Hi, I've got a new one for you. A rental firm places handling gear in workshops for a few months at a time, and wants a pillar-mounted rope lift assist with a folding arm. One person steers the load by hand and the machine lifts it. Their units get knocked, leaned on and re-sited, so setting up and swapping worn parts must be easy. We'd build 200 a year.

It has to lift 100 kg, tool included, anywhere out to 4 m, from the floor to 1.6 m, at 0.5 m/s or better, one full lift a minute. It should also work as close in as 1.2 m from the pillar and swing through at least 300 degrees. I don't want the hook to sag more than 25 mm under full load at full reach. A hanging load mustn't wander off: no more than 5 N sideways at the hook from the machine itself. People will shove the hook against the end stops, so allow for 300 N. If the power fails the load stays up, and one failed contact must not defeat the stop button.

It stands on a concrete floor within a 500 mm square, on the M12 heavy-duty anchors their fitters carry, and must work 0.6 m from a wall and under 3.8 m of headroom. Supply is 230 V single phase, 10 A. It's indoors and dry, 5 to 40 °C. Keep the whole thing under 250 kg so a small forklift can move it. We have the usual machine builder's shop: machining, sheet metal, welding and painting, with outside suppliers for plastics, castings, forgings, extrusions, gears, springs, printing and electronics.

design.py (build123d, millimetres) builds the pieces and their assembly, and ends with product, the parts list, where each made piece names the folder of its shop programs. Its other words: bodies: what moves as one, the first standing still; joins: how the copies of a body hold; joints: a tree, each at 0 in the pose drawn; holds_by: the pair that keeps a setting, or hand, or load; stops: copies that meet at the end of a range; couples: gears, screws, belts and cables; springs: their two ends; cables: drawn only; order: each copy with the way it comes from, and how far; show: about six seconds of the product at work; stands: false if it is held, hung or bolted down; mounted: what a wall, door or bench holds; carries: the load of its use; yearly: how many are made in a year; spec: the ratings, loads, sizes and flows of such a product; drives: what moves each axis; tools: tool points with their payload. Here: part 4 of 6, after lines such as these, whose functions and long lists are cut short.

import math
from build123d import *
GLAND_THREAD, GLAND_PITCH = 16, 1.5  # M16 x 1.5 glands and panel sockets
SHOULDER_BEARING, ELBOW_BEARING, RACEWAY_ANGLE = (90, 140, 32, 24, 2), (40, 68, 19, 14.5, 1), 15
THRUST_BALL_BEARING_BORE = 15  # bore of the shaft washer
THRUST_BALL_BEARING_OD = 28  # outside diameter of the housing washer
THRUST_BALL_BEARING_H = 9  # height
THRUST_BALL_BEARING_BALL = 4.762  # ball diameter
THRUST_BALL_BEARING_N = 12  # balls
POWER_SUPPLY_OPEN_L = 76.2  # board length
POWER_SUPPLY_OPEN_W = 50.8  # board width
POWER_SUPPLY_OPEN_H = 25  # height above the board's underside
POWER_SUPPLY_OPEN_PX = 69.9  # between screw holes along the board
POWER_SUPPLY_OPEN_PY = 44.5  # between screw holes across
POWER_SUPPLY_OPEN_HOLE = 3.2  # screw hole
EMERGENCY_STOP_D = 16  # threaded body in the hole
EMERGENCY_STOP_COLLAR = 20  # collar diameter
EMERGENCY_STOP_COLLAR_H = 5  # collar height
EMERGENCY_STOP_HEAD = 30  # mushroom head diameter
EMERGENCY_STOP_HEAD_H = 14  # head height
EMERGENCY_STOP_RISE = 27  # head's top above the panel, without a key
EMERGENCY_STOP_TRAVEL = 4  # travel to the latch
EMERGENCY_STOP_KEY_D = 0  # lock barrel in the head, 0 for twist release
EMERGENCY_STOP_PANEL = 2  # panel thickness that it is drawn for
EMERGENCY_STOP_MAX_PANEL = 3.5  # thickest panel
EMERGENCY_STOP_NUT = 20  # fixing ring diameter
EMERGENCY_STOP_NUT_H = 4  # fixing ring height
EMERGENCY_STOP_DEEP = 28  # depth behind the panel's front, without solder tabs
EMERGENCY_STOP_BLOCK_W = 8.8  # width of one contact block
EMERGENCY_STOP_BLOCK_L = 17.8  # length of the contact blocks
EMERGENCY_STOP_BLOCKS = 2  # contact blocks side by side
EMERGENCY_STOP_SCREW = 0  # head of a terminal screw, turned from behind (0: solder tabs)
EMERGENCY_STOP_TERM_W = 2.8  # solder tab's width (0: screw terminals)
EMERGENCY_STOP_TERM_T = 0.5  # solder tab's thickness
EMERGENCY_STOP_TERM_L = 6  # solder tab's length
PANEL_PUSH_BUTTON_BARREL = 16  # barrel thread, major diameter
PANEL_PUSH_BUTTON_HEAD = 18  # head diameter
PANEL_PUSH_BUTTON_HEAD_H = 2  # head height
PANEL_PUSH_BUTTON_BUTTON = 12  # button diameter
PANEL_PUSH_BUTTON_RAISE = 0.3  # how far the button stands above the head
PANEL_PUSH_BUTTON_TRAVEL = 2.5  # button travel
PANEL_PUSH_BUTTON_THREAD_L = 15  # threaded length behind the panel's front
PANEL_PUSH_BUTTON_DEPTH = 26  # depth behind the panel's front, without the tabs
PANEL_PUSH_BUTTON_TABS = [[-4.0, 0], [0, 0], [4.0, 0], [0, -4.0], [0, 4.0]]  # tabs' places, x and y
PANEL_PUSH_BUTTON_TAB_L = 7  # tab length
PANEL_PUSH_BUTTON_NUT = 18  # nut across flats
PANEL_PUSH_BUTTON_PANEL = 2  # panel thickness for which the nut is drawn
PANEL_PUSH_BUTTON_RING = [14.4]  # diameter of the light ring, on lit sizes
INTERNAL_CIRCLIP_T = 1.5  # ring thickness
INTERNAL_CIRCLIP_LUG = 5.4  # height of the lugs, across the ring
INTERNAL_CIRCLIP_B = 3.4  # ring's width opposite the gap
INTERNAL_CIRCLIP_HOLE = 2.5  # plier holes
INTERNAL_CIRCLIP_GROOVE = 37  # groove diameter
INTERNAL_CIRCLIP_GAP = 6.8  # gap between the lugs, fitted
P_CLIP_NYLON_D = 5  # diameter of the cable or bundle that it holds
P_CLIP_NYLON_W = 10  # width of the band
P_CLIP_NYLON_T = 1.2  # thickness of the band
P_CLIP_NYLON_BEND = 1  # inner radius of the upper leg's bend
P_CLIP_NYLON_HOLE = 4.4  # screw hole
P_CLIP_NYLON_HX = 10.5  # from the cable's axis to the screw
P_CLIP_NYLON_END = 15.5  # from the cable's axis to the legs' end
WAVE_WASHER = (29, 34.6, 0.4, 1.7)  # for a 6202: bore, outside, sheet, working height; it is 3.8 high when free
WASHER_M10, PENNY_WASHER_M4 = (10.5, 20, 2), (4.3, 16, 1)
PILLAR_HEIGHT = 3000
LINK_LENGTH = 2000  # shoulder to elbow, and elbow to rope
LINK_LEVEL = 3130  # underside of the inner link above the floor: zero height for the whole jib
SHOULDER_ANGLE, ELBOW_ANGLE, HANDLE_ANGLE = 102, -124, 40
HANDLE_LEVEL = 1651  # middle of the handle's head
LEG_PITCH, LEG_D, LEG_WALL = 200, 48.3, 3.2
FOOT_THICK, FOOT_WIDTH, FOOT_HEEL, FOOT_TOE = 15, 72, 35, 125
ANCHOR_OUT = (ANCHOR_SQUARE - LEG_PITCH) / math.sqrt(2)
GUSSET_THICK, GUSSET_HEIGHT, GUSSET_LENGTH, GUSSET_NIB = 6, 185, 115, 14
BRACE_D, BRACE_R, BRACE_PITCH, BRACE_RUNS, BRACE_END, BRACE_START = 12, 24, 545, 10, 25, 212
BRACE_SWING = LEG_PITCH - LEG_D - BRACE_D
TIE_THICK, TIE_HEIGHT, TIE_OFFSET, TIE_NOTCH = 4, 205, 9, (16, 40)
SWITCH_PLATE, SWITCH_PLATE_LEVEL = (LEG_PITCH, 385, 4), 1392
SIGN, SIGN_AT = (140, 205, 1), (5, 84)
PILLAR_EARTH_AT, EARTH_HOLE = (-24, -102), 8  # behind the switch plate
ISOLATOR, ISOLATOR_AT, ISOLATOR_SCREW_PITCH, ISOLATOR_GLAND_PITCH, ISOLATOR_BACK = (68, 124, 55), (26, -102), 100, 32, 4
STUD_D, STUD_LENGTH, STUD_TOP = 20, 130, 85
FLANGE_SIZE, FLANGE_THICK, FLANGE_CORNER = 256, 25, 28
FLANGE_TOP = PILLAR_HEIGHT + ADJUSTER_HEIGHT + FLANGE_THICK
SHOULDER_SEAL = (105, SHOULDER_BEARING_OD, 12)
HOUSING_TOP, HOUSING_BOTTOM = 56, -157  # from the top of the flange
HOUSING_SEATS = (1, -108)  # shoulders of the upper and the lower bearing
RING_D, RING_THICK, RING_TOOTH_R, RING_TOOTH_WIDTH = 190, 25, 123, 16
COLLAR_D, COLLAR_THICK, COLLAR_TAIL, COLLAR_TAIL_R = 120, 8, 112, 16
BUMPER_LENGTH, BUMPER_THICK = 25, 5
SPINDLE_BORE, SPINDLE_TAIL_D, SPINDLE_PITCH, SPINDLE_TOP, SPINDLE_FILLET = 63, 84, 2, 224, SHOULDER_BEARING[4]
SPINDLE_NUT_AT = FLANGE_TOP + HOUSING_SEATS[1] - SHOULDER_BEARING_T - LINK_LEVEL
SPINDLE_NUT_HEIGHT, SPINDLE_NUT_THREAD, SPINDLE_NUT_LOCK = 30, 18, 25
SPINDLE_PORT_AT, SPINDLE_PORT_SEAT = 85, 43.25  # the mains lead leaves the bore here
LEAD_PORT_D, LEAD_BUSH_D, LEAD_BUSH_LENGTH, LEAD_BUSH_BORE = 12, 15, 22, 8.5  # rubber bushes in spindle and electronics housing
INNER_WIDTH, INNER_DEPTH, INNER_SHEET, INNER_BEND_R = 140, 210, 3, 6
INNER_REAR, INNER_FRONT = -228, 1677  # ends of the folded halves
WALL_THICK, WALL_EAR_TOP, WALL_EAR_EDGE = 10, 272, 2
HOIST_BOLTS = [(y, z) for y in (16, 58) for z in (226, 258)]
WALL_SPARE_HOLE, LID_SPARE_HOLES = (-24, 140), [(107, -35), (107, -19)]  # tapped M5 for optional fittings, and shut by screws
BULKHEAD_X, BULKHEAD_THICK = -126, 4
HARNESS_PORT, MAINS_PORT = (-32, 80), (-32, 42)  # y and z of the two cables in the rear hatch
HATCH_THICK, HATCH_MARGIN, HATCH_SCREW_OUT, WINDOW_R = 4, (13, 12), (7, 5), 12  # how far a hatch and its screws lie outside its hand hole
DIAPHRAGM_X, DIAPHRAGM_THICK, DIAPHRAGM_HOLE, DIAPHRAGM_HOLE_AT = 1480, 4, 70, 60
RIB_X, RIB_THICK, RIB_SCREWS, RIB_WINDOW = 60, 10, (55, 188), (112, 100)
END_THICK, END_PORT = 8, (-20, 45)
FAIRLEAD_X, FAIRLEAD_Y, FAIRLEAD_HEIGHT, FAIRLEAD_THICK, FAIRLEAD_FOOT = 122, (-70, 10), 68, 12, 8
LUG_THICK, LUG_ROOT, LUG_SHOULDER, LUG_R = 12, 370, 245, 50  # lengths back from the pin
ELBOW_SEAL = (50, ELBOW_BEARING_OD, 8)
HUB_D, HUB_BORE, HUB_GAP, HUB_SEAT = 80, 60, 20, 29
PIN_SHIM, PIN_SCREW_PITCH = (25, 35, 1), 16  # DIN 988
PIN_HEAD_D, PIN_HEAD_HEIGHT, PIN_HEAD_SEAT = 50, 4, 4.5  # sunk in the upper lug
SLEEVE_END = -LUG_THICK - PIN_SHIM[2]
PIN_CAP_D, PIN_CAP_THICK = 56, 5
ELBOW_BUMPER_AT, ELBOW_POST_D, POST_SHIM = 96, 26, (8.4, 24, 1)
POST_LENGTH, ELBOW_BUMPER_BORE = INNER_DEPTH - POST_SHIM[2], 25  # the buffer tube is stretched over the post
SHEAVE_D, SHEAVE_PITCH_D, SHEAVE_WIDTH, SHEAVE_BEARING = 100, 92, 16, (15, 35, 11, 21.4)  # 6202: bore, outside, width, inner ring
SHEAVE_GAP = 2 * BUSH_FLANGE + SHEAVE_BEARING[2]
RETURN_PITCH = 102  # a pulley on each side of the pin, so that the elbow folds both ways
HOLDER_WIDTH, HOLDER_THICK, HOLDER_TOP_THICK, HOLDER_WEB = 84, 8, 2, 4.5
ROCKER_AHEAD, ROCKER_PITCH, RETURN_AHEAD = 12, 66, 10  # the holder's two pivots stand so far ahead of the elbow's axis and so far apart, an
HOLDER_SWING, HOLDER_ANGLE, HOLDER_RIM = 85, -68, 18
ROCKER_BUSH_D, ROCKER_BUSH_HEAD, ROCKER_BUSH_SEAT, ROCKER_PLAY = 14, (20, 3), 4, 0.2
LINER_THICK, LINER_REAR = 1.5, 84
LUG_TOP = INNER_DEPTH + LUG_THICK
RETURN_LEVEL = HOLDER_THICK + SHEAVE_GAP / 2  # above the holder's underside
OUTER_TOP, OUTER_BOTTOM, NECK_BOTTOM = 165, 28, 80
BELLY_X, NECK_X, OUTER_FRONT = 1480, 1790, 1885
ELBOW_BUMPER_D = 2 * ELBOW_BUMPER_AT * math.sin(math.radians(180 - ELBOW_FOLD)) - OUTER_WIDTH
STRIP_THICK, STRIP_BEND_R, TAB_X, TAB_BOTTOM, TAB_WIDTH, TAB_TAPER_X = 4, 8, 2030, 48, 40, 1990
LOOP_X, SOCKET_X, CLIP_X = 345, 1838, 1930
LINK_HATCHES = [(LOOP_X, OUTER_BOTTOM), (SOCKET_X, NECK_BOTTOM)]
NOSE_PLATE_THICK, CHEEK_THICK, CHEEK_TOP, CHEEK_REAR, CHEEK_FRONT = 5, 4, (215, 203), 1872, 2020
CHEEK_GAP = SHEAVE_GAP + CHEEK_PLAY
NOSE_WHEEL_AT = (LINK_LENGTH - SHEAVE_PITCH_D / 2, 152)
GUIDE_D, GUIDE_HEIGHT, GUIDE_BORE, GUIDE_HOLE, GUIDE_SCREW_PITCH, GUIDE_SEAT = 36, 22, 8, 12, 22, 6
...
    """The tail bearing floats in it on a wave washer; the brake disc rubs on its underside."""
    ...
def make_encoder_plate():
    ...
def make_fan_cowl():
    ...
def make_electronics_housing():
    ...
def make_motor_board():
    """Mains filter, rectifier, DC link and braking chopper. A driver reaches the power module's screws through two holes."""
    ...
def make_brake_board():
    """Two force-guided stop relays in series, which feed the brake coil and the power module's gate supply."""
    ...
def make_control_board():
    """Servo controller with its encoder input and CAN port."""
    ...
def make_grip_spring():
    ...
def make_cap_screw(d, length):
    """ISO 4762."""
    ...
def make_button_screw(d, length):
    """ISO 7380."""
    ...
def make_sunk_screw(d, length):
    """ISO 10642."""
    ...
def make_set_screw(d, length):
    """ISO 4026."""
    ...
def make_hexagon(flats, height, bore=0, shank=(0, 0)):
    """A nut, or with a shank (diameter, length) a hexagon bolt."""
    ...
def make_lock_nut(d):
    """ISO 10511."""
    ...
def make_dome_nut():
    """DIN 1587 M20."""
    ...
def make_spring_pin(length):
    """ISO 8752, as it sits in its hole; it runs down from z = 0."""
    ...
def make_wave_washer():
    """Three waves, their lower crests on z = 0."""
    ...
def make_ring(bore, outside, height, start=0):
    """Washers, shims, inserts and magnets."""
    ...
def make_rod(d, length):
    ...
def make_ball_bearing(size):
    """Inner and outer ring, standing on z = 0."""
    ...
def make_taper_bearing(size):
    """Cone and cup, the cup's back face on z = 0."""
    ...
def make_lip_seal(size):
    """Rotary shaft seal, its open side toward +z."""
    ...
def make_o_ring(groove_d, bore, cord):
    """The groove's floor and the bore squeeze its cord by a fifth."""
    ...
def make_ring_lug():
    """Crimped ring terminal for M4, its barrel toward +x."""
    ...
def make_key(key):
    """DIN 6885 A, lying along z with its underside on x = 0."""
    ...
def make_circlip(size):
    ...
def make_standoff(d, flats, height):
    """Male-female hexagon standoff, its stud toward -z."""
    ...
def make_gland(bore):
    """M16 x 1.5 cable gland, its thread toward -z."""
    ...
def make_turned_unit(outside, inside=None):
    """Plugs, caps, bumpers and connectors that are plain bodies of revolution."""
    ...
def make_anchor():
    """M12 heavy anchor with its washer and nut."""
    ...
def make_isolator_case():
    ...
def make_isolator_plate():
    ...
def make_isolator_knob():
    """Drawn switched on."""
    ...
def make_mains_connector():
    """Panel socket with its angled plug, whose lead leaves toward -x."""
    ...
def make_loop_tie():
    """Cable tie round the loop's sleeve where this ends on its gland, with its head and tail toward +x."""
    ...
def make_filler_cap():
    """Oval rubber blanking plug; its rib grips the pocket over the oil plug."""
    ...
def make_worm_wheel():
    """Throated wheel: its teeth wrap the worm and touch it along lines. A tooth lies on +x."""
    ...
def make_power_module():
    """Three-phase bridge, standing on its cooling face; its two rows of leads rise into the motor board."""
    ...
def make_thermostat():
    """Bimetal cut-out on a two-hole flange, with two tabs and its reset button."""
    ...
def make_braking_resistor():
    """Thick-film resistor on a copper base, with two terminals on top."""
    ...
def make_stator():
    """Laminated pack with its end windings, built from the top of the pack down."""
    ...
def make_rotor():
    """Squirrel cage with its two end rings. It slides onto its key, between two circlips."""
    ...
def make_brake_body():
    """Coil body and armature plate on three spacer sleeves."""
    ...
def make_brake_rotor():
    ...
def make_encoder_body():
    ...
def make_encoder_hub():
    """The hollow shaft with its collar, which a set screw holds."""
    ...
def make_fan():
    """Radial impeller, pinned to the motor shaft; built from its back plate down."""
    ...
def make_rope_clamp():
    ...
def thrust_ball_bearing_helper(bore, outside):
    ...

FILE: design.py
def make_thrust_ball_bearing_balls():
    with BuildPart() as balls:
        Cylinder((THRUST_BALL_BEARING_BORE + THRUST_BALL_BEARING_OD) / 4 + 0.58 * THRUST_BALL_BEARING_BALL, 0.35 * THRUST_BALL_BEARING_BALL)  # the cage
        Cylinder((THRUST_BALL_BEARING_BORE + THRUST_BALL_BEARING_OD) / 4 - 0.58 * THRUST_BALL_BEARING_BALL, THRUST_BALL_BEARING_H, mode=Mode.SUBTRACT)
        with PolarLocations((THRUST_BALL_BEARING_BORE + THRUST_BALL_BEARING_OD) / 4, THRUST_BALL_BEARING_N):
            Sphere(THRUST_BALL_BEARING_BALL / 2)
    return Pos(0, 0, THRUST_BALL_BEARING_H / 2) * balls.part


def make_thrust_ball_bearing_shaft_washer():
    return Location((0, 0, THRUST_BALL_BEARING_H), (180, 0, 0)) * thrust_ball_bearing_helper(THRUST_BALL_BEARING_BORE, THRUST_BALL_BEARING_OD - 0.2)


def make_power_supply_open_board():
    with BuildPart() as board:
        with Locations((0, 0, 0.8)):
            Box(POWER_SUPPLY_OPEN_L, POWER_SUPPLY_OPEN_W, 1.6)
        with GridLocations(POWER_SUPPLY_OPEN_PX, POWER_SUPPLY_OPEN_PY, 2, 2):
            with Locations((0, 0, 1.6)):
                Hole(POWER_SUPPLY_OPEN_HOLE / 2)
        with Locations((0.1 * POWER_SUPPLY_OPEN_L, 0, 0.8)):
            Box(1.5, 0.7 * POWER_SUPPLY_OPEN_W, 1.6, mode=Mode.SUBTRACT)  # slot under the transformer, between mains and output
    return board.part

def make_power_supply_open_wound_parts():
    tall = POWER_SUPPLY_OPEN_H - 1.6
    with BuildPart() as wound:
        with Locations((0.1 * POWER_SUPPLY_OPEN_L, 0.04 * POWER_SUPPLY_OPEN_W, 1.6 + tall / 2)):  # the transformer: winding, then core
            Box(0.2 * POWER_SUPPLY_OPEN_L, 0.56 * POWER_SUPPLY_OPEN_W, 0.8 * tall)
            Box(0.28 * POWER_SUPPLY_OPEN_L, 0.3 * POWER_SUPPLY_OPEN_W, tall)
        with Locations((-0.27 * POWER_SUPPLY_OPEN_L, -0.2 * POWER_SUPPLY_OPEN_W, 1.6 + 0.35 * tall)):  # the mains filter's choke
            Box(0.13 * POWER_SUPPLY_OPEN_L, 0.24 * POWER_SUPPLY_OPEN_W, 0.7 * tall)
    return wound.part


def make_power_supply_open_capacitors():
    tall = POWER_SUPPLY_OPEN_H - 1.6
    with BuildPart() as cans:
        with Locations((-0.16 * POWER_SUPPLY_OPEN_L, 0.2 * POWER_SUPPLY_OPEN_W, 1.6 + 0.47 * tall)):
            Cylinder(0.085 * POWER_SUPPLY_OPEN_L, 0.94 * tall)  # mains side
        with Locations((0.31 * POWER_SUPPLY_OPEN_L, 0.17 * POWER_SUPPLY_OPEN_W, 1.6 + 0.37 * tall), (0.31 * POWER_SUPPLY_OPEN_L, -0.17 * POWER_SUPPLY_OPEN_W, 1.6 + 0.37 * tall)):
            Cylinder(0.055 * POWER_SUPPLY_OPEN_L, 0.74 * tall)  # output side
        fillet(cans.faces().filter_by(Axis.Z).edges(), 0.6)
    return cans.part


def make_power_supply_open_connectors():
    with BuildPart() as plugs:
        for end in (-1, 1):
            with Locations((end * (POWER_SUPPLY_OPEN_L / 2 - 3.5), 0, 3.1)):
                Box(6, 12, 3)
            with Locations((end * (POWER_SUPPLY_OPEN_L / 2 - 6), 0, 7)):
                Box(1, 12, 6)  # the latch wall
            with Locations((end * (POWER_SUPPLY_OPEN_L / 2 - 3), -3.96, 7.5), (end * (POWER_SUPPLY_OPEN_L / 2 - 3), 3.96, 7.5)):
                Box(1.1, 1.1, 7)  # pins
    return plugs.part


def make_emergency_stop_body():
    with BuildPart() as body:
        Cylinder(EMERGENCY_STOP_COLLAR / 2, EMERGENCY_STOP_COLLAR_H, align=(Align.CENTER, Align.CENTER, Align.MIN))
        fillet(body.edges().group_by(Axis.Z)[-1], 1.2)
        Cylinder(EMERGENCY_STOP_D / 2, EMERGENCY_STOP_MAX_PANEL + EMERGENCY_STOP_NUT_H + 2, rotation=(180, 0, 0), align=(Align.CENTER, Align.CENTER, Align.MIN))
        with Locations((0, 0, EMERGENCY_STOP_COLLAR_H)):
            Cylinder(0.41 * EMERGENCY_STOP_D + 0.15, 2 * EMERGENCY_STOP_TRAVEL + 2, mode=Mode.SUBTRACT)  # the head's stem slides here
    return body.part


def make_emergency_stop_head():
    with BuildPart() as head:
        with Locations((0, 0, EMERGENCY_STOP_RISE - EMERGENCY_STOP_HEAD_H / 2)):
            Cylinder(EMERGENCY_STOP_HEAD / 2, EMERGENCY_STOP_HEAD_H)
        fillet(head.edges().group_by(Axis.Z)[-1], 0.5 * EMERGENCY_STOP_HEAD_H)
        fillet(head.edges().group_by(Axis.Z)[0], 1.5)
        with Locations((0, 0, EMERGENCY_STOP_COLLAR_H - 0.8)):
            Cylinder(0.41 * EMERGENCY_STOP_D, EMERGENCY_STOP_RISE - EMERGENCY_STOP_COLLAR_H - 2, align=(Align.CENTER, Align.CENTER, Align.MIN))
        if EMERGENCY_STOP_KEY_D:
            with Locations((0, 0, EMERGENCY_STOP_RISE - 1)):
                Cylinder(EMERGENCY_STOP_KEY_D / 2, 5, align=(Align.CENTER, Align.CENTER, Align.MIN))
            with Locations((0, 0, EMERGENCY_STOP_RISE + 4)):
                Box(2, 0.55 * EMERGENCY_STOP_KEY_D, 6, mode=Mode.SUBTRACT)  # keyway
        else:
            with BuildSketch(Plane.XY.offset(EMERGENCY_STOP_RISE)):  # arrows that show the way to turn
                for a in (0, 120, 240):
                    SlotArc(CenterArc((0, 0), 0.19 * EMERGENCY_STOP_HEAD, a, 60), 0.035 * EMERGENCY_STOP_HEAD)
                    with Locations(Location((0.19 * EMERGENCY_STOP_HEAD * math.cos(math.radians(a)), 0.19 * EMERGENCY_STOP_HEAD * math.sin(math.radians(a)), 0), (0, 0, a + 30))):
                        RegularPolygon(0.07 * EMERGENCY_STOP_HEAD, 3)
            extrude(amount=-0.7, mode=Mode.SUBTRACT)
    return head.part


def make_emergency_stop_nut():
    with BuildPart() as nut:
        with Locations((0, 0, -EMERGENCY_STOP_PANEL - EMERGENCY_STOP_NUT_H / 2)):
            Cylinder(EMERGENCY_STOP_NUT / 2, EMERGENCY_STOP_NUT_H)
            with PolarLocations(EMERGENCY_STOP_NUT / 2, 12):
                Cylinder(0.05 * EMERGENCY_STOP_NUT, EMERGENCY_STOP_NUT_H, mode=Mode.SUBTRACT)
            Cylinder(EMERGENCY_STOP_D / 2, EMERGENCY_STOP_NUT_H, mode=Mode.SUBTRACT)
    return nut.part


def make_emergency_stop_contacts():
    top = -EMERGENCY_STOP_MAX_PANEL - EMERGENCY_STOP_NUT_H - 2
    with BuildPart() as contacts:
        with Locations((0, 0, top - 3)):
            Box(EMERGENCY_STOP_COLLAR, EMERGENCY_STOP_COLLAR, 6)  # coupling on the body's end
        fillet(contacts.edges().filter_by(Axis.Z), 2)
        with Locations((0, 0, (top - 6 - EMERGENCY_STOP_DEEP) / 2)):
            with GridLocations(EMERGENCY_STOP_BLOCK_W, 0, EMERGENCY_STOP_BLOCKS, 1):
                Box(EMERGENCY_STOP_BLOCK_W - 0.3, EMERGENCY_STOP_BLOCK_L, EMERGENCY_STOP_DEEP + top - 6)
        if EMERGENCY_STOP_SCREW:
            with GridLocations(EMERGENCY_STOP_BLOCK_W, EMERGENCY_STOP_BLOCK_L, EMERGENCY_STOP_BLOCKS, 2):
                with Locations((0, 0, 8 - EMERGENCY_STOP_DEEP)):
                    Box(4.5, 12, 4.5, mode=Mode.SUBTRACT)  # the wire goes in at the block's end
            with GridLocations(EMERGENCY_STOP_BLOCK_W, EMERGENCY_STOP_BLOCK_L - 10, EMERGENCY_STOP_BLOCKS, 2):
                with Locations((0, 0, -EMERGENCY_STOP_DEEP)):
                    Cylinder(EMERGENCY_STOP_SCREW / 2 + 0.5, 6, mode=Mode.SUBTRACT)
                with Locations((0, 0, 2.2 - EMERGENCY_STOP_DEEP)):
                    Cylinder(EMERGENCY_STOP_SCREW / 2, 2.4)  # terminal screw, sunk
                with Locations((0, 0, 1 - EMERGENCY_STOP_DEEP)):
                    Box(EMERGENCY_STOP_SCREW, 1, 1.6, mode=Mode.SUBTRACT)
        else:
            with Locations((0, 0, -EMERGENCY_STOP_DEEP - EMERGENCY_STOP_TERM_L / 2)):
                with GridLocations(EMERGENCY_STOP_BLOCK_W, EMERGENCY_STOP_BLOCK_L - 1.6 * EMERGENCY_STOP_TERM_W, EMERGENCY_STOP_BLOCKS, 2):
                    Box(EMERGENCY_STOP_TERM_W, EMERGENCY_STOP_TERM_T, EMERGENCY_STOP_TERM_L)
    return contacts.part


def make_panel_push_button_body():
    with BuildPart() as body:
        with Locations((0, 0, PANEL_PUSH_BUTTON_HEAD_H / 2)):
            Cylinder(PANEL_PUSH_BUTTON_HEAD / 2, PANEL_PUSH_BUTTON_HEAD_H)
        chamfer(body.edges().sort_by(Axis.Z)[-1], 0.8)
        with Locations((0, 0, -PANEL_PUSH_BUTTON_THREAD_L / 2)):
            Cylinder(PANEL_PUSH_BUTTON_BARREL / 2, PANEL_PUSH_BUTTON_THREAD_L)
        with Locations((0, 0, -PANEL_PUSH_BUTTON_DEPTH / 2)):
            Cylinder(PANEL_PUSH_BUTTON_BARREL / 2 - 1, PANEL_PUSH_BUTTON_DEPTH)  # plastic switch block
        with Locations(*[(x, y, -PANEL_PUSH_BUTTON_DEPTH - PANEL_PUSH_BUTTON_TAB_L / 2) for x, y in PANEL_PUSH_BUTTON_TABS]):
            Box(0.5, 2.2 if PANEL_PUSH_BUTTON_BARREL < 14 else 2.8, PANEL_PUSH_BUTTON_TAB_L)
        with Locations(*[Location((x, y, -PANEL_PUSH_BUTTON_DEPTH - PANEL_PUSH_BUTTON_TAB_L + 2), (0, 90, 0)) for x, y in PANEL_PUSH_BUTTON_TABS]):
            Cylinder(0.6, 1, mode=Mode.SUBTRACT)
        for ring in PANEL_PUSH_BUTTON_RING:  # light ring round the button
            with Locations((0, 0, PANEL_PUSH_BUTTON_HEAD_H)):
                Cylinder(ring / 2, 0.5, mode=Mode.SUBTRACT)
        with Locations((0, 0, PANEL_PUSH_BUTTON_HEAD_H - 2.6 - PANEL_PUSH_BUTTON_TRAVEL)):
            Cylinder(PANEL_PUSH_BUTTON_BUTTON / 2 + 0.1, 9, align=(Align.CENTER, Align.CENTER, Align.MIN), mode=Mode.SUBTRACT)
    return body.part


def make_panel_push_button_button():
    with BuildPart() as button:
        with Locations((0, 0, PANEL_PUSH_BUTTON_HEAD_H - 2.5)):
            Cylinder(PANEL_PUSH_BUTTON_BUTTON / 2, 2.5 + PANEL_PUSH_BUTTON_RAISE, align=(Align.CENTER, Align.CENTER, Align.MIN))
        fillet(button.edges().sort_by(Axis.Z)[-1], 0.25)
    return button.part


def make_panel_push_button_nut():
    with BuildPart() as nut:
        with BuildSketch(Plane.XY.offset(-PANEL_PUSH_BUTTON_PANEL)):
            RegularPolygon(PANEL_PUSH_BUTTON_NUT / 2, 6, major_radius=False)
            Circle(PANEL_PUSH_BUTTON_BARREL / 2 + 0.04, mode=Mode.SUBTRACT)
        extrude(amount=-3)
    return nut.part


def make_internal_circlip_ring():
    outer = INTERNAL_CIRCLIP_GROOVE / 2  # it presses on the groove's floor
    reach, across = outer - INTERNAL_CIRCLIP_LUG + INTERNAL_CIRCLIP_HOLE, INTERNAL_CIRCLIP_GAP / 2 + INTERNAL_CIRCLIP_HOLE  # a plier hole from the middle of the ring, and of the gap
    turn = math.asin(across / reach)
    with BuildPart() as ring:
        with BuildSketch() as flat:
            Circle(outer + INTERNAL_CIRCLIP_B)
            with Locations((0, -0.2 * INTERNAL_CIRCLIP_B)):
                Circle(outer - 0.8 * INTERNAL_CIRCLIP_B, mode=Mode.SUBTRACT)  # off centre: the ring thins towards its lugs
            with Locations(Location((0, 0, 0), (0, 0, math.degrees(turn)))):
                with Locations((-INTERNAL_CIRCLIP_GAP / 4, -outer)):
                    Rectangle(2 * INTERNAL_CIRCLIP_HOLE + INTERNAL_CIRCLIP_GAP / 2, 2 * INTERNAL_CIRCLIP_LUG)
            mirror(about=Plane.YZ)
            Circle(outer, mode=Mode.INTERSECT)
            Rectangle(INTERNAL_CIRCLIP_GAP, 2 * outer, align=(Align.CENTER, Align.MAX), mode=Mode.SUBTRACT)
            fillet(flat.vertices(), 0.2 * INTERNAL_CIRCLIP_B)
            with Locations(*[(side * across, -reach * math.cos(turn)) for side in (-1, 1)]):
                Circle(INTERNAL_CIRCLIP_HOLE / 2, mode=Mode.SUBTRACT)  # for the pliers
        extrude(amount=INTERNAL_CIRCLIP_T)
    return ring.part


def make_p_clip_nylon_band():
    r, b = P_CLIP_NYLON_D / 2 + P_CLIP_NYLON_T / 2, P_CLIP_NYLON_BEND + P_CLIP_NYLON_T / 2  # to the middle of the band: the loop, the upper leg's bend
    zl, zu = r + P_CLIP_NYLON_T / 2, 1.5 * P_CLIP_NYLON_T + 0.2
    fall = math.asin((zl - zu - b) / (r + b))
    xb = (r + b) * math.cos(fall)
    deg = math.degrees(fall)
    with BuildPart() as band:
        with BuildLine(Plane.XZ) as path:
            Line((P_CLIP_NYLON_END, P_CLIP_NYLON_T / 2), (0, P_CLIP_NYLON_T / 2))
            CenterArc((0, zl), r, -90, -270 - deg)
            CenterArc((xb, zu + b), b, 180 - deg, 90 + deg)
            Line((xb, zu), (P_CLIP_NYLON_END, zu))
        with BuildSketch(Plane(origin=(P_CLIP_NYLON_END, 0, P_CLIP_NYLON_T / 2), x_dir=(0, 1, 0), z_dir=(-1, 0, 0))):
            Rectangle(P_CLIP_NYLON_W, P_CLIP_NYLON_T)
        sweep(path=path.line)
        with Locations((P_CLIP_NYLON_HX, 0)):
            Cylinder(P_CLIP_NYLON_HOLE / 2, 10, mode=Mode.SUBTRACT)
        fillet(band.edges().filter_by(Axis.Z).group_by(Axis.X)[-1], 0.4 * P_CLIP_NYLON_W)  # the legs' rounded ends
    return band.part


# ======== Where things stand
FLIP, UPRIGHT, ACROSS = Rot(180, 0, 0), Rot(90, 0, 0), Location(Plane.YZ)
WORLD = Location()
FACES = [Rot(0, 0, 90 * k) for k in range(4)]
CORNERS = [Rot(0, 0, a) * Pos(LEG_PITCH / math.sqrt(2), 0, 0) for a in DIAGONALS]
SWITCH = Pos((LEG_PITCH + LEG_D) / 2, 0, SWITCH_PLATE_LEVEL) * ACROSS
ISOLATOR_SEAT = SWITCH * Pos(*ISOLATOR_AT, SWITCH_PLATE[2])
FLANGE = Pos(0, 0, FLANGE_TOP)
INNER = Pos(0, 0, LINK_LEVEL) * Rot(0, 0, SHOULDER_ANGLE)
ELBOW = INNER * Pos(LINK_LENGTH, 0, 0)
OUTER = ELBOW * Rot(0, 0, ELBOW_ANGLE)
REAR_HATCH, ELBOW_HATCH = INNER * Pos(BULKHEAD_X - HATCH_THICK, 0, 0) * ACROSS, INNER * Pos(INNER_FRONT + END_THICK, 0, 0) * ACROSS
LOOP_HATCH, NOSE_HATCH = (OUTER * Pos(x, 0, z - HATCH_THICK) for x, z in LINK_HATCHES)
ROCKERS = [ELBOW * Pos(*at, LUG_TOP) for at in ROCKER_SPOTS]
HOLDER = ROCKERS[1] * Rot(0, 0, HOLDER_ANGLE) * Pos(RETURN_AHEAD, -ROCKER_PITCH / 2, LINER_THICK)
RETURNS = [HOLDER * Pos(0, side * RETURN_PITCH / 2, RETURN_LEVEL) for side in (-1, 1)]
NOSE = OUTER * Pos(NOSE_WHEEL_AT[0], 0, NOSE_WHEEL_AT[1]) * UPRIGHT
SHEAVES = [*RETURNS, NOSE]
GUIDE = OUTER * Pos(LINK_LENGTH, 0, NECK_BOTTOM)
GUIDE_CLAMP = GUIDE * Pos(0, -GUIDE_FLAT, GUIDE_CLAMP_AT) * UPRIGHT
CLIP = OUTER * Pos(CLIP_X, 0, NECK_BOTTOM) * FLIP
CLIP_TOP = 2 * P_CLIP_NYLON_T + 0.2
GEAR = INNER * Pos(DRUM_AXIS) * UPRIGHT
FILLER = GEAR * Location(Plane((FILLER_POCKET[2] - CASE_R, FILLER_Y, WORM_PLANE), (0, 1, 0), (-1, 0, 0)))
MOTOR = INNER * Pos(DRUM_AXIS[0] + CENTRE_DISTANCE, MOTOR_Y, MOTOR_LEVEL)
BOX = INNER * Pos(DRUM_AXIS[0] + CENTRE_DISTANCE - PAD_OUT, 0, BOX_LEVEL) * Rot(0, -90, 0)
BOARDS = [BOX * Pos(*MOTOR_BOARD_AT, BOARD_LEVELS[0]), *[BOX * Pos(*LOGIC_BOARD_AT, level) * Rot(0, 0, 90) for level in BOARD_LEVELS[1:]]]
SUPPLY = BOX * Pos(*SUPPLY_AT, BOX_FLOOR + SUPPLY_STANDOFF) * Rot(0, 0, 90)
EARTHS = [BOX * Pos(*EARTH_AT, BOX_FLOOR), SWITCH * Pos(*PILLAR_EARTH_AT) * FLIP]
HANDLE = Pos(GUIDE.position.X, GUIDE.position.Y, HANDLE_LEVEL) * Rot(0, 0, HANDLE_ANGLE)
HEAD = HANDLE * UPRIGHT
FRONT, BACK = HEAD * Pos(0, 0, FRAME_THICK / 2), HEAD * Rot(0, 180, 0) * Pos(0, 0, FRAME_THICK / 2)
PANEL = FRONT * Pos(0, BUTTON_LEVEL, SHELL_DEPTH)
IO = HEAD * Pos(*IO_BOARD_AT, -IO_BOARD_BACK)
SWIVEL, EYE = HANDLE * Pos(0, 0, SWIVEL_AT), HANDLE * Pos(0, 0, EYE_LEVEL)
FORK = HANDLE * Pos(0, 0, FORK_TOP)
LOCKS = [HEAD * Pos(0, HEAD_HEIGHT / 2 - LOAD_LOCK_AT), HEAD * Pos(0, TUBE_TOP + LOAD_LOCK_AT), FORK * Pos(0, 0, -LOAD_LOCK_AT) * Rot(-90, 0, 0)]
CLEVIS = FORK * Pos(FORK_FLATS / 2, 0, -FORK_PIN_AT) * ACROSS
GRIP, DISC = HANDLE * Pos(0, 0, GRIP_TOP), HANDLE * Pos(0, 0, DISC_LEVEL)
DISC_FACES = [DISC * Pos(DISC_SCREW_AT[0], 0, DISC_SCREW_AT[1]) * UPRIGHT * turn * Pos(0, 0, DISC_RIB[1] / 2) for turn in (WORLD, FLIP)]
COIL = DISC * Pos(0, 0, DISC_THICK / 2 + COIL_LENGTH)

if __name__ == "__main__":
    leg, plug, brace, tie_plate, foot, gusset, anchor = make_leg(), make_leg_plug(), make_brace(), make_tie_plate(), make_foot(), make_gusset(), make_anchor()
    adjuster, holder_bush, cheek, sheave, bush = make_adjuster(), make_holder_bush(), make_nose_cheek(), make_sheave(), make_sheave_bush()
    guide_pin, buffer, spring, gland, button, link_hatch = make_guide_pin(), make_guide_buffer(), make_grip_spring(), make_gland(9), make_panel_push_button_body(), make_link_hatch()
    shoulder_cone, shoulder_cup = make_taper_bearing(SHOULDER_BEARING)
    elbow_cone, elbow_cup = make_taper_bearing(ELBOW_BEARING)
    inner_6202, outer_6202 = make_ball_bearing(BEARING_6202)
    inner_6204, outer_6204 = make_ball_bearing(BEARING_6204)
    inner_6205, outer_6205 = make_ball_bearing(BEARING_6205)
    inner_6804, outer_6804 = make_ball_bearing(BEARING_6804)
    shoulder_seats = [FLANGE * Pos(0, 0, HOUSING_SEATS[0]), FLANGE * Pos(0, 0, HOUSING_SEATS[1]) * FLIP]
    elbow_ends = [OUTER, OUTER * Pos(0, 0, INNER_DEPTH) * FLIP]
    elbow_seats = [end * Pos(0, 0, HUB_GAP + HUB_SEAT) * FLIP for end in elbow_ends]
    seats_6202 = [MOTOR * Pos(0, 0, TOP_BEARING_AT), MOTOR * Pos(0, 0, TAIL_BEARING_AT), *[at * Pos(0, 0, -SHEAVE_BEARING[2] / 2) for at in SHEAVES]]
    seats_6204 = [MOTOR * Pos(0, 0, LOW_BEARING_AT), GEAR * Pos(0, 0, FAR_BEARING_AT)]
    lead_bush = make_turned_unit([-LEAD_BUSH_LENGTH, LEAD_PORT_D, 0, LEAD_BUSH_D, 2], [-LEAD_BUSH_LENGTH, LEAD_BUSH_BORE, 2])
    lead_seats = [*[BOX * Pos(*spot, BOX_FLOOR) for spot in BOX_LEAD_PORTS], INNER * Pos(-SPINDLE_PORT_SEAT, 0, SPINDLE_PORT_AT) * Rot(0, -90, 0)]
    earth_seats = [at * Pos(0, 0, LOCK_WASHER[2] + LUG_SHEET) for at in EARTHS]
    motor_holes, logic_holes, supply_holes = grid(MOTOR_HOLE_PITCH), grid(LOGIC_HOLE_PITCH), grid(SUPPLY_HOLE_PITCH, SUPPLY_AT)
    spare_holes = [INNER * Pos(INNER_REAR - WALL_THICK, *WALL_SPARE_HOLE) * Rot(0, -90, 0), *[BOX * Pos(*spot, BOX_DEPTH + LID_THICK) for spot in LID_SPARE_HOLES]]
    assembly = Compound(children=[
        *[at * foot for at in CORNERS],  # Foot
        *[at * Pos(ANCHOR_OUT, 0, FOOT_THICK) * anchor for at in CORNERS],  # Anchor
        *[at * Pos(0, 0, FOOT_THICK) * leg for at in CORNERS],  # Leg
        *[at * Pos(-3, y, FOOT_THICK) * UPRIGHT * gusset for at in CORNERS for y in (-LEG_D / 2, LEG_D / 2 + GUSSET_THICK)],  # Gusset
        *[at * Pos(0, 0, PILLAR_HEIGHT) * plug for at in CORNERS],  # Leg plug
        *[at * Pos(BRACE_SWING / 2, -LEG_PITCH / 2, BRACE_START) * UPRIGHT * brace for at in FACES],  # Brace
        *[at * Pos(0, -LEG_PITCH / 2 - TIE_OFFSET, z) * UPRIGHT * Rot(0, 0, turn) * tie_plate for at in FACES for z, turn in ((PILLAR_HEIGHT, 0), (FOOT_THICK, 180))],  # Tie plate
        SWITCH * make_switch_plate(),  # Switch plate-1
        SWITCH * Pos(*SIGN_AT, SWITCH_PLATE[2]) * make_sign(),  # Sign-1
        ISOLATOR_SEAT * make_isolator_case(),  # Isolator case-1
        ISOLATOR_SEAT * Pos(0, 0, ISOLATOR[2]) * make_isolator_plate(),  # Isolator plate-1
        ISOLATOR_SEAT * Pos(0, 0, ISOLATOR[2] + 5) * make_isolator_knob(),  # Isolator knob-1
        *[ISOLATOR_SEAT * Pos(0, side * ISOLATOR_SCREW_PITCH / 2, ISOLATOR_BACK) * make_cap_screw(4, 8) for side in (-1, 1)],  # Isolator screw
        *[at * Pos(0, 0, PILLAR_HEIGHT + STUD_TOP) * make_rod(STUD_D, STUD_LENGTH) for at in CORNERS],  # Stud
        *[at * Pos(0, 0, PILLAR_HEIGHT) * adjuster for at in CORNERS],  # Adjuster
        *[at * FLANGE * make_ring(21, 37, 3) for at in CORNERS],  # Stud washer
        *[at * FLANGE * Pos(0, 0, 3) * make_dome_nut() for at in CORNERS],  # Stud nut
        FLANGE * Pos(0, 0, -FLANGE_THICK) * make_shoulder_flange(),  # Shoulder flange-1
        FLANGE * make_shoulder_housing(),  # Shoulder housing-1
        *[at * shoulder_cup for at in shoulder_seats],  # Shoulder bearing cup
        *[at * shoulder_cone for at in shoulder_seats],  # Shoulder bearing cone
        *[FLANGE * at * make_lip_seal(SHOULDER_SEAL) for at in (Pos(0, 0, HOUSING_TOP) * FLIP, Pos(0, 0, HOUSING_BOTTOM))],  # Shoulder seal
        FLANGE * Pos(0, 0, HOUSING_TOP - RING_THICK) * make_stop_ring(),  # Stop ring-1
        *[FLANGE * Pos(RING_TOOTH_R, side * (RING_TOOTH_WIDTH + BUMPER_THICK) / 2, HOUSING_TOP) * make_shoulder_bumper() for side in (1, -1)],  # Shoulder bumper
        INNER * make_spindle(),  # Spindle-1
        INNER * Pos(0, 0, SPINDLE_NUT_AT) * make_spindle_nut(),  # Spindle nut-1
        INNER * Pos(SPINDLE_TAIL_D / 2 + 10, 0, SPINDLE_NUT_AT - SPINDLE_NUT_LOCK) * Rot(0, 90, 0) * make_set_screw(6, 10),  # Nut lock screw-1
        INNER * Pos(0, 0, SPINDLE_TOP) * make_turned_unit([-12, SPINDLE_BORE - 1, -9, SPINDLE_BORE + 0.8, -6, SPINDLE_BORE - 1, 0, SPINDLE_BORE + 6, 2], [-12, SPINDLE_BORE - 5, 0, 0, 2]),  # Spindle plug-1
        INNER * Pos(0, 0, -COLLAR_THICK) * Rot(0, 0, 180) * make_lower_collar(),  # Lower collar-1
        INNER * Pos(0, 0, INNER_DEPTH) * make_upper_collar(),  # Upper collar-1
        INNER * Rot(0, 0, 180) * make_stop_post(),  # Stop post-1
        INNER * make_inner_right_half(),  # Inner right half-1
        INNER * make_inner_left_half(),  # Inner left half-1
        INNER * Pos(INNER_REAR - WALL_THICK, 0, 0) * ACROSS * make_rear_wall(),  # Rear wall-1
        INNER * Pos(BULKHEAD_X, 0, 0) * ACROSS * make_bulkhead(),  # Bulkhead-1
        INNER * Pos(RIB_X - RIB_THICK / 2, 0, 0) * ACROSS * make_rib(),  # Rib-1
        *[INNER * Pos(RIB_X, -INNER_WIDTH / 2, z) * UPRIGHT * make_button_screw(6, 16) for z in RIB_SCREWS],  # Rib screw
        INNER * Pos(DIAPHRAGM_X, 0, 0) * ACROSS * make_diaphragm(),  # Diaphragm-1
        INNER * Pos(INNER_FRONT, 0, 0) * ACROSS * make_end_plate(),  # End plate-1
        REAR_HATCH * make_rear_hatch(),  # Rear hatch-1
        ELBOW_HATCH * make_elbow_hatch(),  # Elbow hatch-1
        *[at * make_button_screw(5, 10) for at in [REAR_HATCH * Pos(*spot) * FLIP for spot in REAR_HATCH_SCREWS] + [ELBOW_HATCH * Pos(*spot, HATCH_THICK) for spot in END_HATCH_SCREWS]],  # Hatch screw
        *[at * gland for at in (*[REAR_HATCH * Pos(*port) * FLIP for port in (HARNESS_PORT, MAINS_PORT)], ELBOW_HATCH * Pos(*END_PORT, HATCH_THICK), LOOP_HATCH * FLIP, BOX * Pos(*BOX_CABLE_PORTS[0]) * FLIP)],  # Gland
        INNER * Pos(COLLAR_TAIL, 0, INNER_DEPTH + COLLAR_THICK) * make_fairlead(),  # Fairlead-1
        INNER * Pos(COLLAR_TAIL, 0, INNER_DEPTH + COLLAR_THICK + FAIRLEAD_FOOT) * make_ring(8.4, 16, 1.6),  # Fairlead washer-1
        INNER * Pos(COLLAR_TAIL, 0, INNER_DEPTH + COLLAR_THICK + FAIRLEAD_FOOT + 1.6) * make_button_screw(8, 20),  # Fairlead screw-1

        ELBOW * Pos(0, 0, -LUG_THICK) * make_lower_lug(),  # Lower lug-1
        ELBOW * Pos(0, 0, INNER_DEPTH) * make_upper_lug(),  # Upper lug-1
        ELBOW * Pos(0, 0, LUG_TOP - PIN_HEAD_SEAT) * make_elbow_pin(),  # Elbow pin-1
        ELBOW * Pos(0, 0, SLEEVE_END) * make_ring(*PIN_SHIM),  # Pin shim-1
        ELBOW * Pos(0, 0, SLEEVE_END - PIN_CAP_THICK) * make_pin_cap(),  # Pin cap-1
        *[ELBOW * Pos(side * PIN_SCREW_PITCH / 2, 0, SLEEVE_END - PIN_CAP_THICK) * FLIP * make_button_screw(8, 20) for side in (-1, 1)],  # Pin screw
        elbow_ends[1] * make_elbow_spacer(),  # Elbow spacer-1
        ELBOW * make_elbow_sleeve(),  # Elbow sleeve-1
        *[at * elbow_cup for at in elbow_seats],  # Elbow bearing cup
        *[at * elbow_cone for at in elbow_seats],  # Elbow bearing cone
        *[end * Pos(0, 0, HUB_GAP) * make_lip_seal(ELBOW_SEAL) for end in elbow_ends],  # Elbow seal
        ELBOW * Pos(-ELBOW_BUMPER_AT, 0) * make_elbow_post(),  # Elbow post-1
        ELBOW * Pos(-ELBOW_BUMPER_AT, 0) * make_ring(ELBOW_BUMPER_BORE, ELBOW_BUMPER_D, POST_LENGTH),  # Elbow bumper-1
        ELBOW * Pos(-ELBOW_BUMPER_AT, 0, POST_LENGTH) * make_ring(*POST_SHIM),  # Post shim-1
        *[ELBOW * Pos(-ELBOW_BUMPER_AT, 0) * at * make_sunk_screw(8, 25) for at in (Pos(0, 0, -LUG_THICK) * FLIP, Pos(0, 0, LUG_TOP))],  # Post screw
        HOLDER * make_pulley_holder(),  # Pulley holder-1
        ELBOW * Pos(0, 0, LUG_TOP) * make_holder_liner(),  # Holder liner-1
        *[at * holder_bush for at in ROCKERS],  # Holder bush
        *[at * Pos(0, 0, LINER_THICK + HOLDER_WEB + ROCKER_PLAY + ROCKER_BUSH_HEAD[1]) * make_sunk_screw(6, 20) for at in ROCKERS],  # Holder screw
        *[at * sheave for at in RETURNS],  # Return pulley
        NOSE * sheave,  # Nose wheel-1
        *[at * turn * Pos(0, 0, SHEAVE_BEARING[2] / 2) * bush for at in SHEAVES for turn in (FLIP, WORLD)],  # Sheave bush
        *[at * Pos(0, 0, SHEAVE_BEARING[2] / 2) * make_internal_circlip_ring() for at in SHEAVES],  # Sheave circlip
        HOLDER * Pos(0, 0, RETURN_LEVEL + SHEAVE_GAP / 2) * make_pulley_cover(),  # Pulley cover-1
        *[at * Pos(0, 0, SHEAVE_GAP / 2 + HOLDER_TOP_THICK) * make_button_screw(8, 30) for at in RETURNS],  # Pulley screw
        OUTER * Pos(0, 0, HUB_GAP) * make_elbow_hub(),  # Elbow hub-1
        OUTER * make_outer_right_half(),  # Outer right half-1
        OUTER * make_outer_left_half(),  # Outer left half-1
        OUTER * make_bottom_strip(),  # Bottom strip-1
        *[at * link_hatch for at in (LOOP_HATCH, NOSE_HATCH)],  # Link hatch
        *[OUTER * Pos(x, 0, z - HATCH_THICK) * FLIP * make_button_screw(5, 10) for x, z in LINK_HATCH_SCREWS],  # Link hatch screw
        OUTER * Pos(OUTER_FRONT, 0, NECK_BOTTOM + STRIP_THICK) * ACROSS * make_nose_plate(),  # Nose plate-1
        *[NOSE * Pos(0, 0, z) * cheek for z in (CHEEK_GAP / 2, -CHEEK_GAP / 2 - CHEEK_THICK)],  # Nose cheek
        NOSE * Pos(0, 0, CHEEK_GAP / 2 + CHEEK_THICK) * make_button_screw(8, 40),  # Nose axle-1
        *[at * make_lock_nut(8) for at in (NOSE * FLIP * Pos(0, 0, CHEEK_GAP / 2 + CHEEK_THICK), EYE * Pos(0, EYE_FLATS / 2, EYE_PIN_AT) * Rot(-90, 0, 0))],  # Lock nut
        GUIDE * make_rope_guide(),  # Rope guide-1
        *[GUIDE * Pos(side * GUIDE_SCREW_PITCH / 2, 0, GUIDE_SEAT - GUIDE_HEIGHT) * FLIP * make_cap_screw(4, 20) for side in (-1, 1)],  # Guide screw
        GUIDE_CLAMP * make_ring(*PENNY_WASHER_M4),  # Cable clamp washer-1
        GUIDE_CLAMP * Pos(0, 0, PENNY_WASHER_M4[2]) * make_button_screw(4, 10),  # Cable clamp screw-1
        LOOP_HATCH * FLIP * Pos(0, 0, 17.2) * make_loop_tie(),  # Loop tie-1
        NOSE_HATCH * FLIP * make_turned_unit([-12, GLAND_THREAD, 0, 20, 4], [-12, 8.5, -5, 12, 4]),  # Nose socket-1
        NOSE_HATCH * Pos(0, 0, -4) * FLIP * make_turned_unit([-8, 12, 0, 15, 26, 10, 42], [-8, 0, 20, COIL_WIRE + 0.2, 42]),  # Nose plug-1
        CLIP * Rot(0, 0, -90) * Pos(-P_CLIP_NYLON_HX, 0) * make_p_clip_nylon_band(),  # Cable clip-1
        CLIP * Pos(0, 0, CLIP_TOP) * make_ring(*WASHER_M4),  # Clip washer-1
        CLIP * Pos(0, 0, CLIP_TOP + WASHER_M4[2]) * make_button_screw(4, 8),  # Clip screw-1
        GEAR * make_gear_case(),  # Gear case-1
        *[INNER * Pos(INNER_REAR, y, z) * Rot(0, 90, 0) * make_cap_screw(8, 25) for y, z in HOIST_BOLTS],  # Hoist bolt
        GEAR * Pos(0, 0, -CASE_WIDTH) * make_gear_cover(),  # Gear cover-1
        GEAR * Pos(0, 0, COVER_GROOVE[0] + COVER_GROOVE[1] / 2 - CASE_WIDTH) * make_o_ring(COVER_GROOVE[2], CAVITY_D, 3),  # Cover O-ring-1
        *[GEAR * Pos(*spot, -CASE_WIDTH - COVER_THICK) * FLIP * make_cap_screw(5, 16) for spot in polar(COVER_SCREW_CIRCLE, DIAGONALS)],  # Cover screw
        *[at * make_turned_unit([-8, 10, 0, 14, 3], [-8, 0, -2, 5, 3]) for at in (FILLER, GEAR * Pos(*DRAIN_AT, -CASE_WIDTH) * FLIP)],  # Oil plug
        GEAR * Pos(0, CASE_R, WORM_PLANE) * Rot(-90, 0, 0) * make_turned_unit([-8, 10, 0, 14, 5, 11, 7, 15, 13], [-8, 4, 10, 0, 13]),  # Breather-1
        FILLER * make_filler_cap(),  # Filler cap-1
        MOTOR * Pos(0, 0, CASE_R - CASE_BOTTOM - 1) * make_turned_unit([-SEALING_CAP[1], SEALING_CAP[0], 0], [-SEALING_CAP[1], SEALING_CAP[0] - 4, -2, 0, 0]),  # Sealing cap-1
        GEAR * Pos(0, 0, -0.5) * FLIP * make_lip_seal(DRUM_SEAL),  # Drum shaft seal-1
        GEAR * make_drum_shaft(),  # Drum shaft-1
        GEAR * Pos(0, 0, WORM_PLANE) * make_worm_wheel(),  # Worm wheel-1
        *[GEAR * Rot(0, 0, a) * Pos(BEARING_6205[0] / 2 - WHEEL_KEY[3], 0, WORM_PLANE - WHEEL_HUB / 2) * make_key(WHEEL_KEY) for a in (0, 180)],  # Wheel key
        GEAR * Pos(0, 0, FAR_BEARING_AT + BEARING_6204[2]) * make_ring(*SHIM),  # Support ring-1
        GEAR * Pos(0, 0, NEAR_BEARING_AT) * inner_6205,  # Bearing 6205 inner-1
        GEAR * Pos(0, 0, NEAR_BEARING_AT) * outer_6205,  # Bearing 6205 outer-1
        *[at * inner_6204 for at in seats_6204],  # Bearing 6204 inner
        *[at * outer_6204 for at in seats_6204],  # Bearing 6204 outer
        *[at * inner_6202 for at in seats_6202],  # Bearing 6202 inner
        *[at * outer_6202 for at in seats_6202],  # Bearing 6202 outer
        GEAR * Pos(0, 0, DRUM_AT) * make_drum(),  # Drum-1
        GEAR * Pos(DRUM_SEAT_D / 2 - DRUM_KEY[3], 0, DRUM_KEY_AT) * make_key(DRUM_KEY),  # Drum key-1
        GEAR * Pos(0, 0, DRUM_AT + DRUM_FLOOR) * make_drum_washer(),  # Drum washer-1
        GEAR * Pos(0, 0, DRUM_AT + DRUM_FLOOR + DRUM_WASHER_THICK) * make_hexagon(16, 6.4, shank=(10, 25)),  # Drum screw-1
        GEAR * Pos(0, CLAMP_AT, DRUM_AT + DRUM_FLOOR) * make_rope_clamp(),  # Rope clamp-1
        *[GEAR * Pos(0, CLAMP_AT + side * CLAMP_SCREW_PITCH / 2, DRUM_AT + DRUM_FLOOR + 7) * make_button_screw(4, 16) for side in (-1, 1)],  # Clamp screw
        GEAR * Pos(0, 0, NUT_AT) * make_guide_nut(),  # Guide nut-1
        *[GEAR * Pos(*spot) * guide_pin for spot in GUIDE_PIN_SPOTS],  # Guide pin
        *[GEAR * Pos(0, 0, z) * Rot(0, 0, a) * buffer for z in (0, GUIDE_PIN_LENGTH - BUFFER_THICK) for a in GUIDE_PIN_ANGLES],  # Guide buffer
        GEAR * Pos(0, 0, GUIDE_PIN_LENGTH) * make_end_ring(),  # End ring-1
        *[GEAR * Pos(*spot, GUIDE_PIN_LENGTH + END_RING_THICK) * make_button_screw(5, 16) for spot in GUIDE_PIN_SPOTS],  # Ring screw
        GEAR * make_drum_guard(),  # Drum guard-1
        *[GEAR * Pos(*spot, GUARD_HEIGHT) * make_button_screw(4, 12) for spot in GUARD_SCREW_SPOTS],  # Guard screw
        MOTOR * make_worm_shaft(),  # Worm shaft-1
        MOTOR * Pos(0, 0, LOW_BEARING_AT - CIRCLIP[2]) * make_circlip(CIRCLIP),  # Circlip-1
        MOTOR * make_motor_flange(),  # Motor flange-1
        MOTOR * Pos(0, 0, FLANGE_GROOVE[0] + FLANGE_GROOVE[1] / 2) * make_o_ring(FLANGE_GROOVE[2], BEARING_6204[1], 2),  # Flange O-ring-1
        *[MOTOR * Pos(0, 0, z) * make_lip_seal(WORM_SEAL) for z in (WEEP_ROOM[1], WEEP_ROOM[0] - WORM_SEAL[2])],  # Worm seal
        *[MOTOR * Pos(*spot, FLANGE_SEAT - MOTOR_FLANGE_THICK - MOTOR_SPIGOT) * FLIP * make_cap_screw(6, 25) for spot in grid((FLANGE_SCREW_SQUARE,) * 2)],  # Flange screw
        MOTOR * Pos(0, 0, -MOTOR_FLANGE_THICK) * make_motor_housing(),  # Motor housing-1
        MOTOR * Pos(0, 0, STACK_TOP) * make_stator(),  # Stator-1
        MOTOR * Pos(-STATOR_D / 2 - 12, 0, STATOR_SCREW_AT) * Rot(0, -90, 0) * make_set_screw(5, 12),  # Stator screw-1
        MOTOR * Pos(0, 0, STACK_TOP) * make_rotor(),  # Rotor-1
        MOTOR * Pos(ROTOR_BORE / 2 - ROTOR_KEY[3], 0, ROTOR_KEY_AT) * make_key(ROTOR_KEY),  # Rotor key-1
        *[MOTOR * Pos(0, 0, z) * Rot(0, 0, 180) * make_circlip(ROTOR_CIRCLIP) for z in (STACK_TOP, STACK_TOP - STACK_LENGTH - ROTOR_CIRCLIP[2])],  # Rotor circlip
        MOTOR * Pos(0, 0, TAIL_BEARING_AT - WAVE_WASHER[3]) * make_wave_washer(),  # Wave washer-1
        MOTOR * Pos(0, 0, SHIELD_TOP) * make_end_shield(),  # End shield-1
        *[MOTOR * Pos(*spot, BRAKE_AT) * FLIP * make_cap_screw(6, 130) for spot in polar(TIE_CIRCLE, DIAGONALS)],  # Tie screw
        MOTOR * Pos(0, 0, BRAKE_AT) * FLIP * make_brake_body(),  # Brake body-1
        MOTOR * Pos(0, 0, BRAKE_AT) * FLIP * make_brake_rotor(),  # Brake rotor-1
        MOTOR * Pos(BRAKE_BORE / 2 - BRAKE_KEY[3], 0, BRAKE_KEY_AT) * make_key(BRAKE_KEY),  # Brake key-1
        MOTOR * Pos(0, 0, BRAKE_AT - BRAKE_HUB - BRAKE_CIRCLIP[2]) * Rot(0, 0, 180) * make_circlip(BRAKE_CIRCLIP),  # Brake circlip-1
        MOTOR * Pos(0, 0, ENCODER_AT) * make_encoder_plate(),  # Encoder plate-1
        *[MOTOR * Pos(*spot, ENCODER_AT) * FLIP * make_cap_screw(4, 50) for spot in polar(BRAKE_CIRCLE, THIRDS)],  # Brake screw
        MOTOR * Pos(0, 0, ENCODER_AT) * FLIP * make_encoder_body(),  # Encoder body-1
        MOTOR * Pos(0, 0, ENCODER_AT) * FLIP * make_encoder_hub(),  # Encoder hub-1
        MOTOR * Pos(TAIL_D / 2 + 4, 0, ENCODER_AT - ENCODER_LOCK_AT) * ACROSS * make_set_screw(3, 4),  # Encoder lock screw-1
        *[MOTOR * Pos(0, side * ENCODER_SCREW_PITCH / 2, ENCODER_AT - 2) * FLIP * make_cap_screw(3, 5) for side in (-1, 1)],  # Encoder screw
        MOTOR * Pos(0, 0, FAN_AT) * make_fan(),  # Fan-1
        MOTOR * Pos(TAIL_D, 0, FAN_AT - FAN_HEIGHT / 2) * ACROSS * make_spring_pin(2 * TAIL_D),  # Fan pin-1
        MOTOR * Pos(0, 0, SHIELD_TOP) * make_fan_cowl(),  # Fan cowl-1
        *[MOTOR * Rot(0, 0, a) * Pos(MOTOR_D / 2 + COWL_WALL - 0.05, 0, SHIELD_TOP - SHIELD_THICK / 2) * Rot(0, 90, 0) * make_button_screw(4, 10) for a in (90, 270)],  # Cowl screw
        BOX * make_electronics_housing(),  # Electronics housing-1
        *[BOX * Pos(*spot, BOX_FLOOR) * make_button_screw(5, 16) for spot in BOX_PAD_SPOTS],  # Housing screw
        *[at * lead_bush for at in lead_seats],  # Lead bush
        *[at * make_ring(*LOCK_WASHER) for at in EARTHS],  # Earth lock washer
        *[at * Pos(0, 0, LOCK_WASHER[2]) * make_ring_lug() for at in EARTHS],  # Earth lug
        *[at * make_ring(*WASHER_M4) for at in earth_seats],  # Earth washer
        earth_seats[0] * Pos(0, 0, WASHER_M4[2]) * make_button_screw(4, 8),  # Housing earth screw-1
        earth_seats[1] * Pos(0, 0, WASHER_M4[2]) * make_button_screw(4, 6),  # Pillar earth screw-1
        BOX * Pos(*RESISTOR_AT, BOX_FLOOR) * make_braking_resistor(),  # Braking resistor-1
        *[BOX * Pos(*spot, BOX_FLOOR + RESISTOR_BASE) * make_cap_screw(4, 8) for spot in RESISTOR_SCREWS],  # Resistor screw
        BOX * Pos(*THERMOSTAT_AT, BOX_FLOOR) * make_thermostat(),  # Thermostat-1
        *[BOX * Pos(*spot, BOX_FLOOR + THERMOSTAT_FLANGE) * make_button_screw(3, 6) for spot in THERMOSTAT_SCREWS],  # Thermostat screw
        BOX * Pos(*BOX_CABLE_PORTS[1]) * FLIP * make_mains_connector(),  # Mains connector-1
        *[BOX * Pos(*spot, BOX_FLOOR) * make_standoff(3, 5.5, SUPPLY_STANDOFF) for spot in supply_holes],  # Supply standoff
        SUPPLY * make_power_supply_open_board(),  # Power supply board-1
        SUPPLY * make_power_supply_open_wound_parts(),  # Power supply coils-1
        SUPPLY * make_power_supply_open_capacitors(),  # Power supply capacitors-1
        SUPPLY * make_power_supply_open_connectors(),  # Power supply plugs-1
        *[BOX * Pos(*spot, BOX_FLOOR + SUPPLY_STANDOFF + BOARD_THICK) * make_cap_screw(3, 6) for spot in supply_holes],  # Supply screw
        *[BOARDS[0] * Pos(*spot, -STANDOFFS[0]) * make_standoff(4, 7, STANDOFFS[0]) for spot in motor_holes],  # Low standoff
        *[BOARDS[1] * Pos(*spot, -STANDOFFS[1]) * make_standoff(3, 5.5, STANDOFFS[1]) for spot in logic_holes],  # Middle standoff
        *[BOARDS[2] * Pos(*spot, -STANDOFFS[2]) * make_standoff(3, 5.5, STANDOFFS[2]) for spot in logic_holes],  # Top standoff
        BOARDS[0] * make_motor_board(),  # Motor board-1
        *[BOARDS[0] * Pos(*spot, BOARD_THICK) * make_button_screw(4, 6) for spot in motor_holes],  # Board screw
        BOARDS[0] * Pos(*POWER_MODULE_AT, -STANDOFFS[0]) * make_power_module(),  # Power module-1
        *[BOX * Pos(*spot, BOX_FLOOR + POWER_MODULE[2]) * make_button_screw(3, 10) for spot in MODULE_SCREWS],  # Module screw
        BOARDS[1] * make_brake_board(),  # Brake board-1
        BOARDS[2] * make_control_board(),  # Control board-1
        *[BOARDS[2] * Pos(*spot, BOARD_THICK) * make_button_screw(3, 6) for spot in logic_holes],  # Control board screw
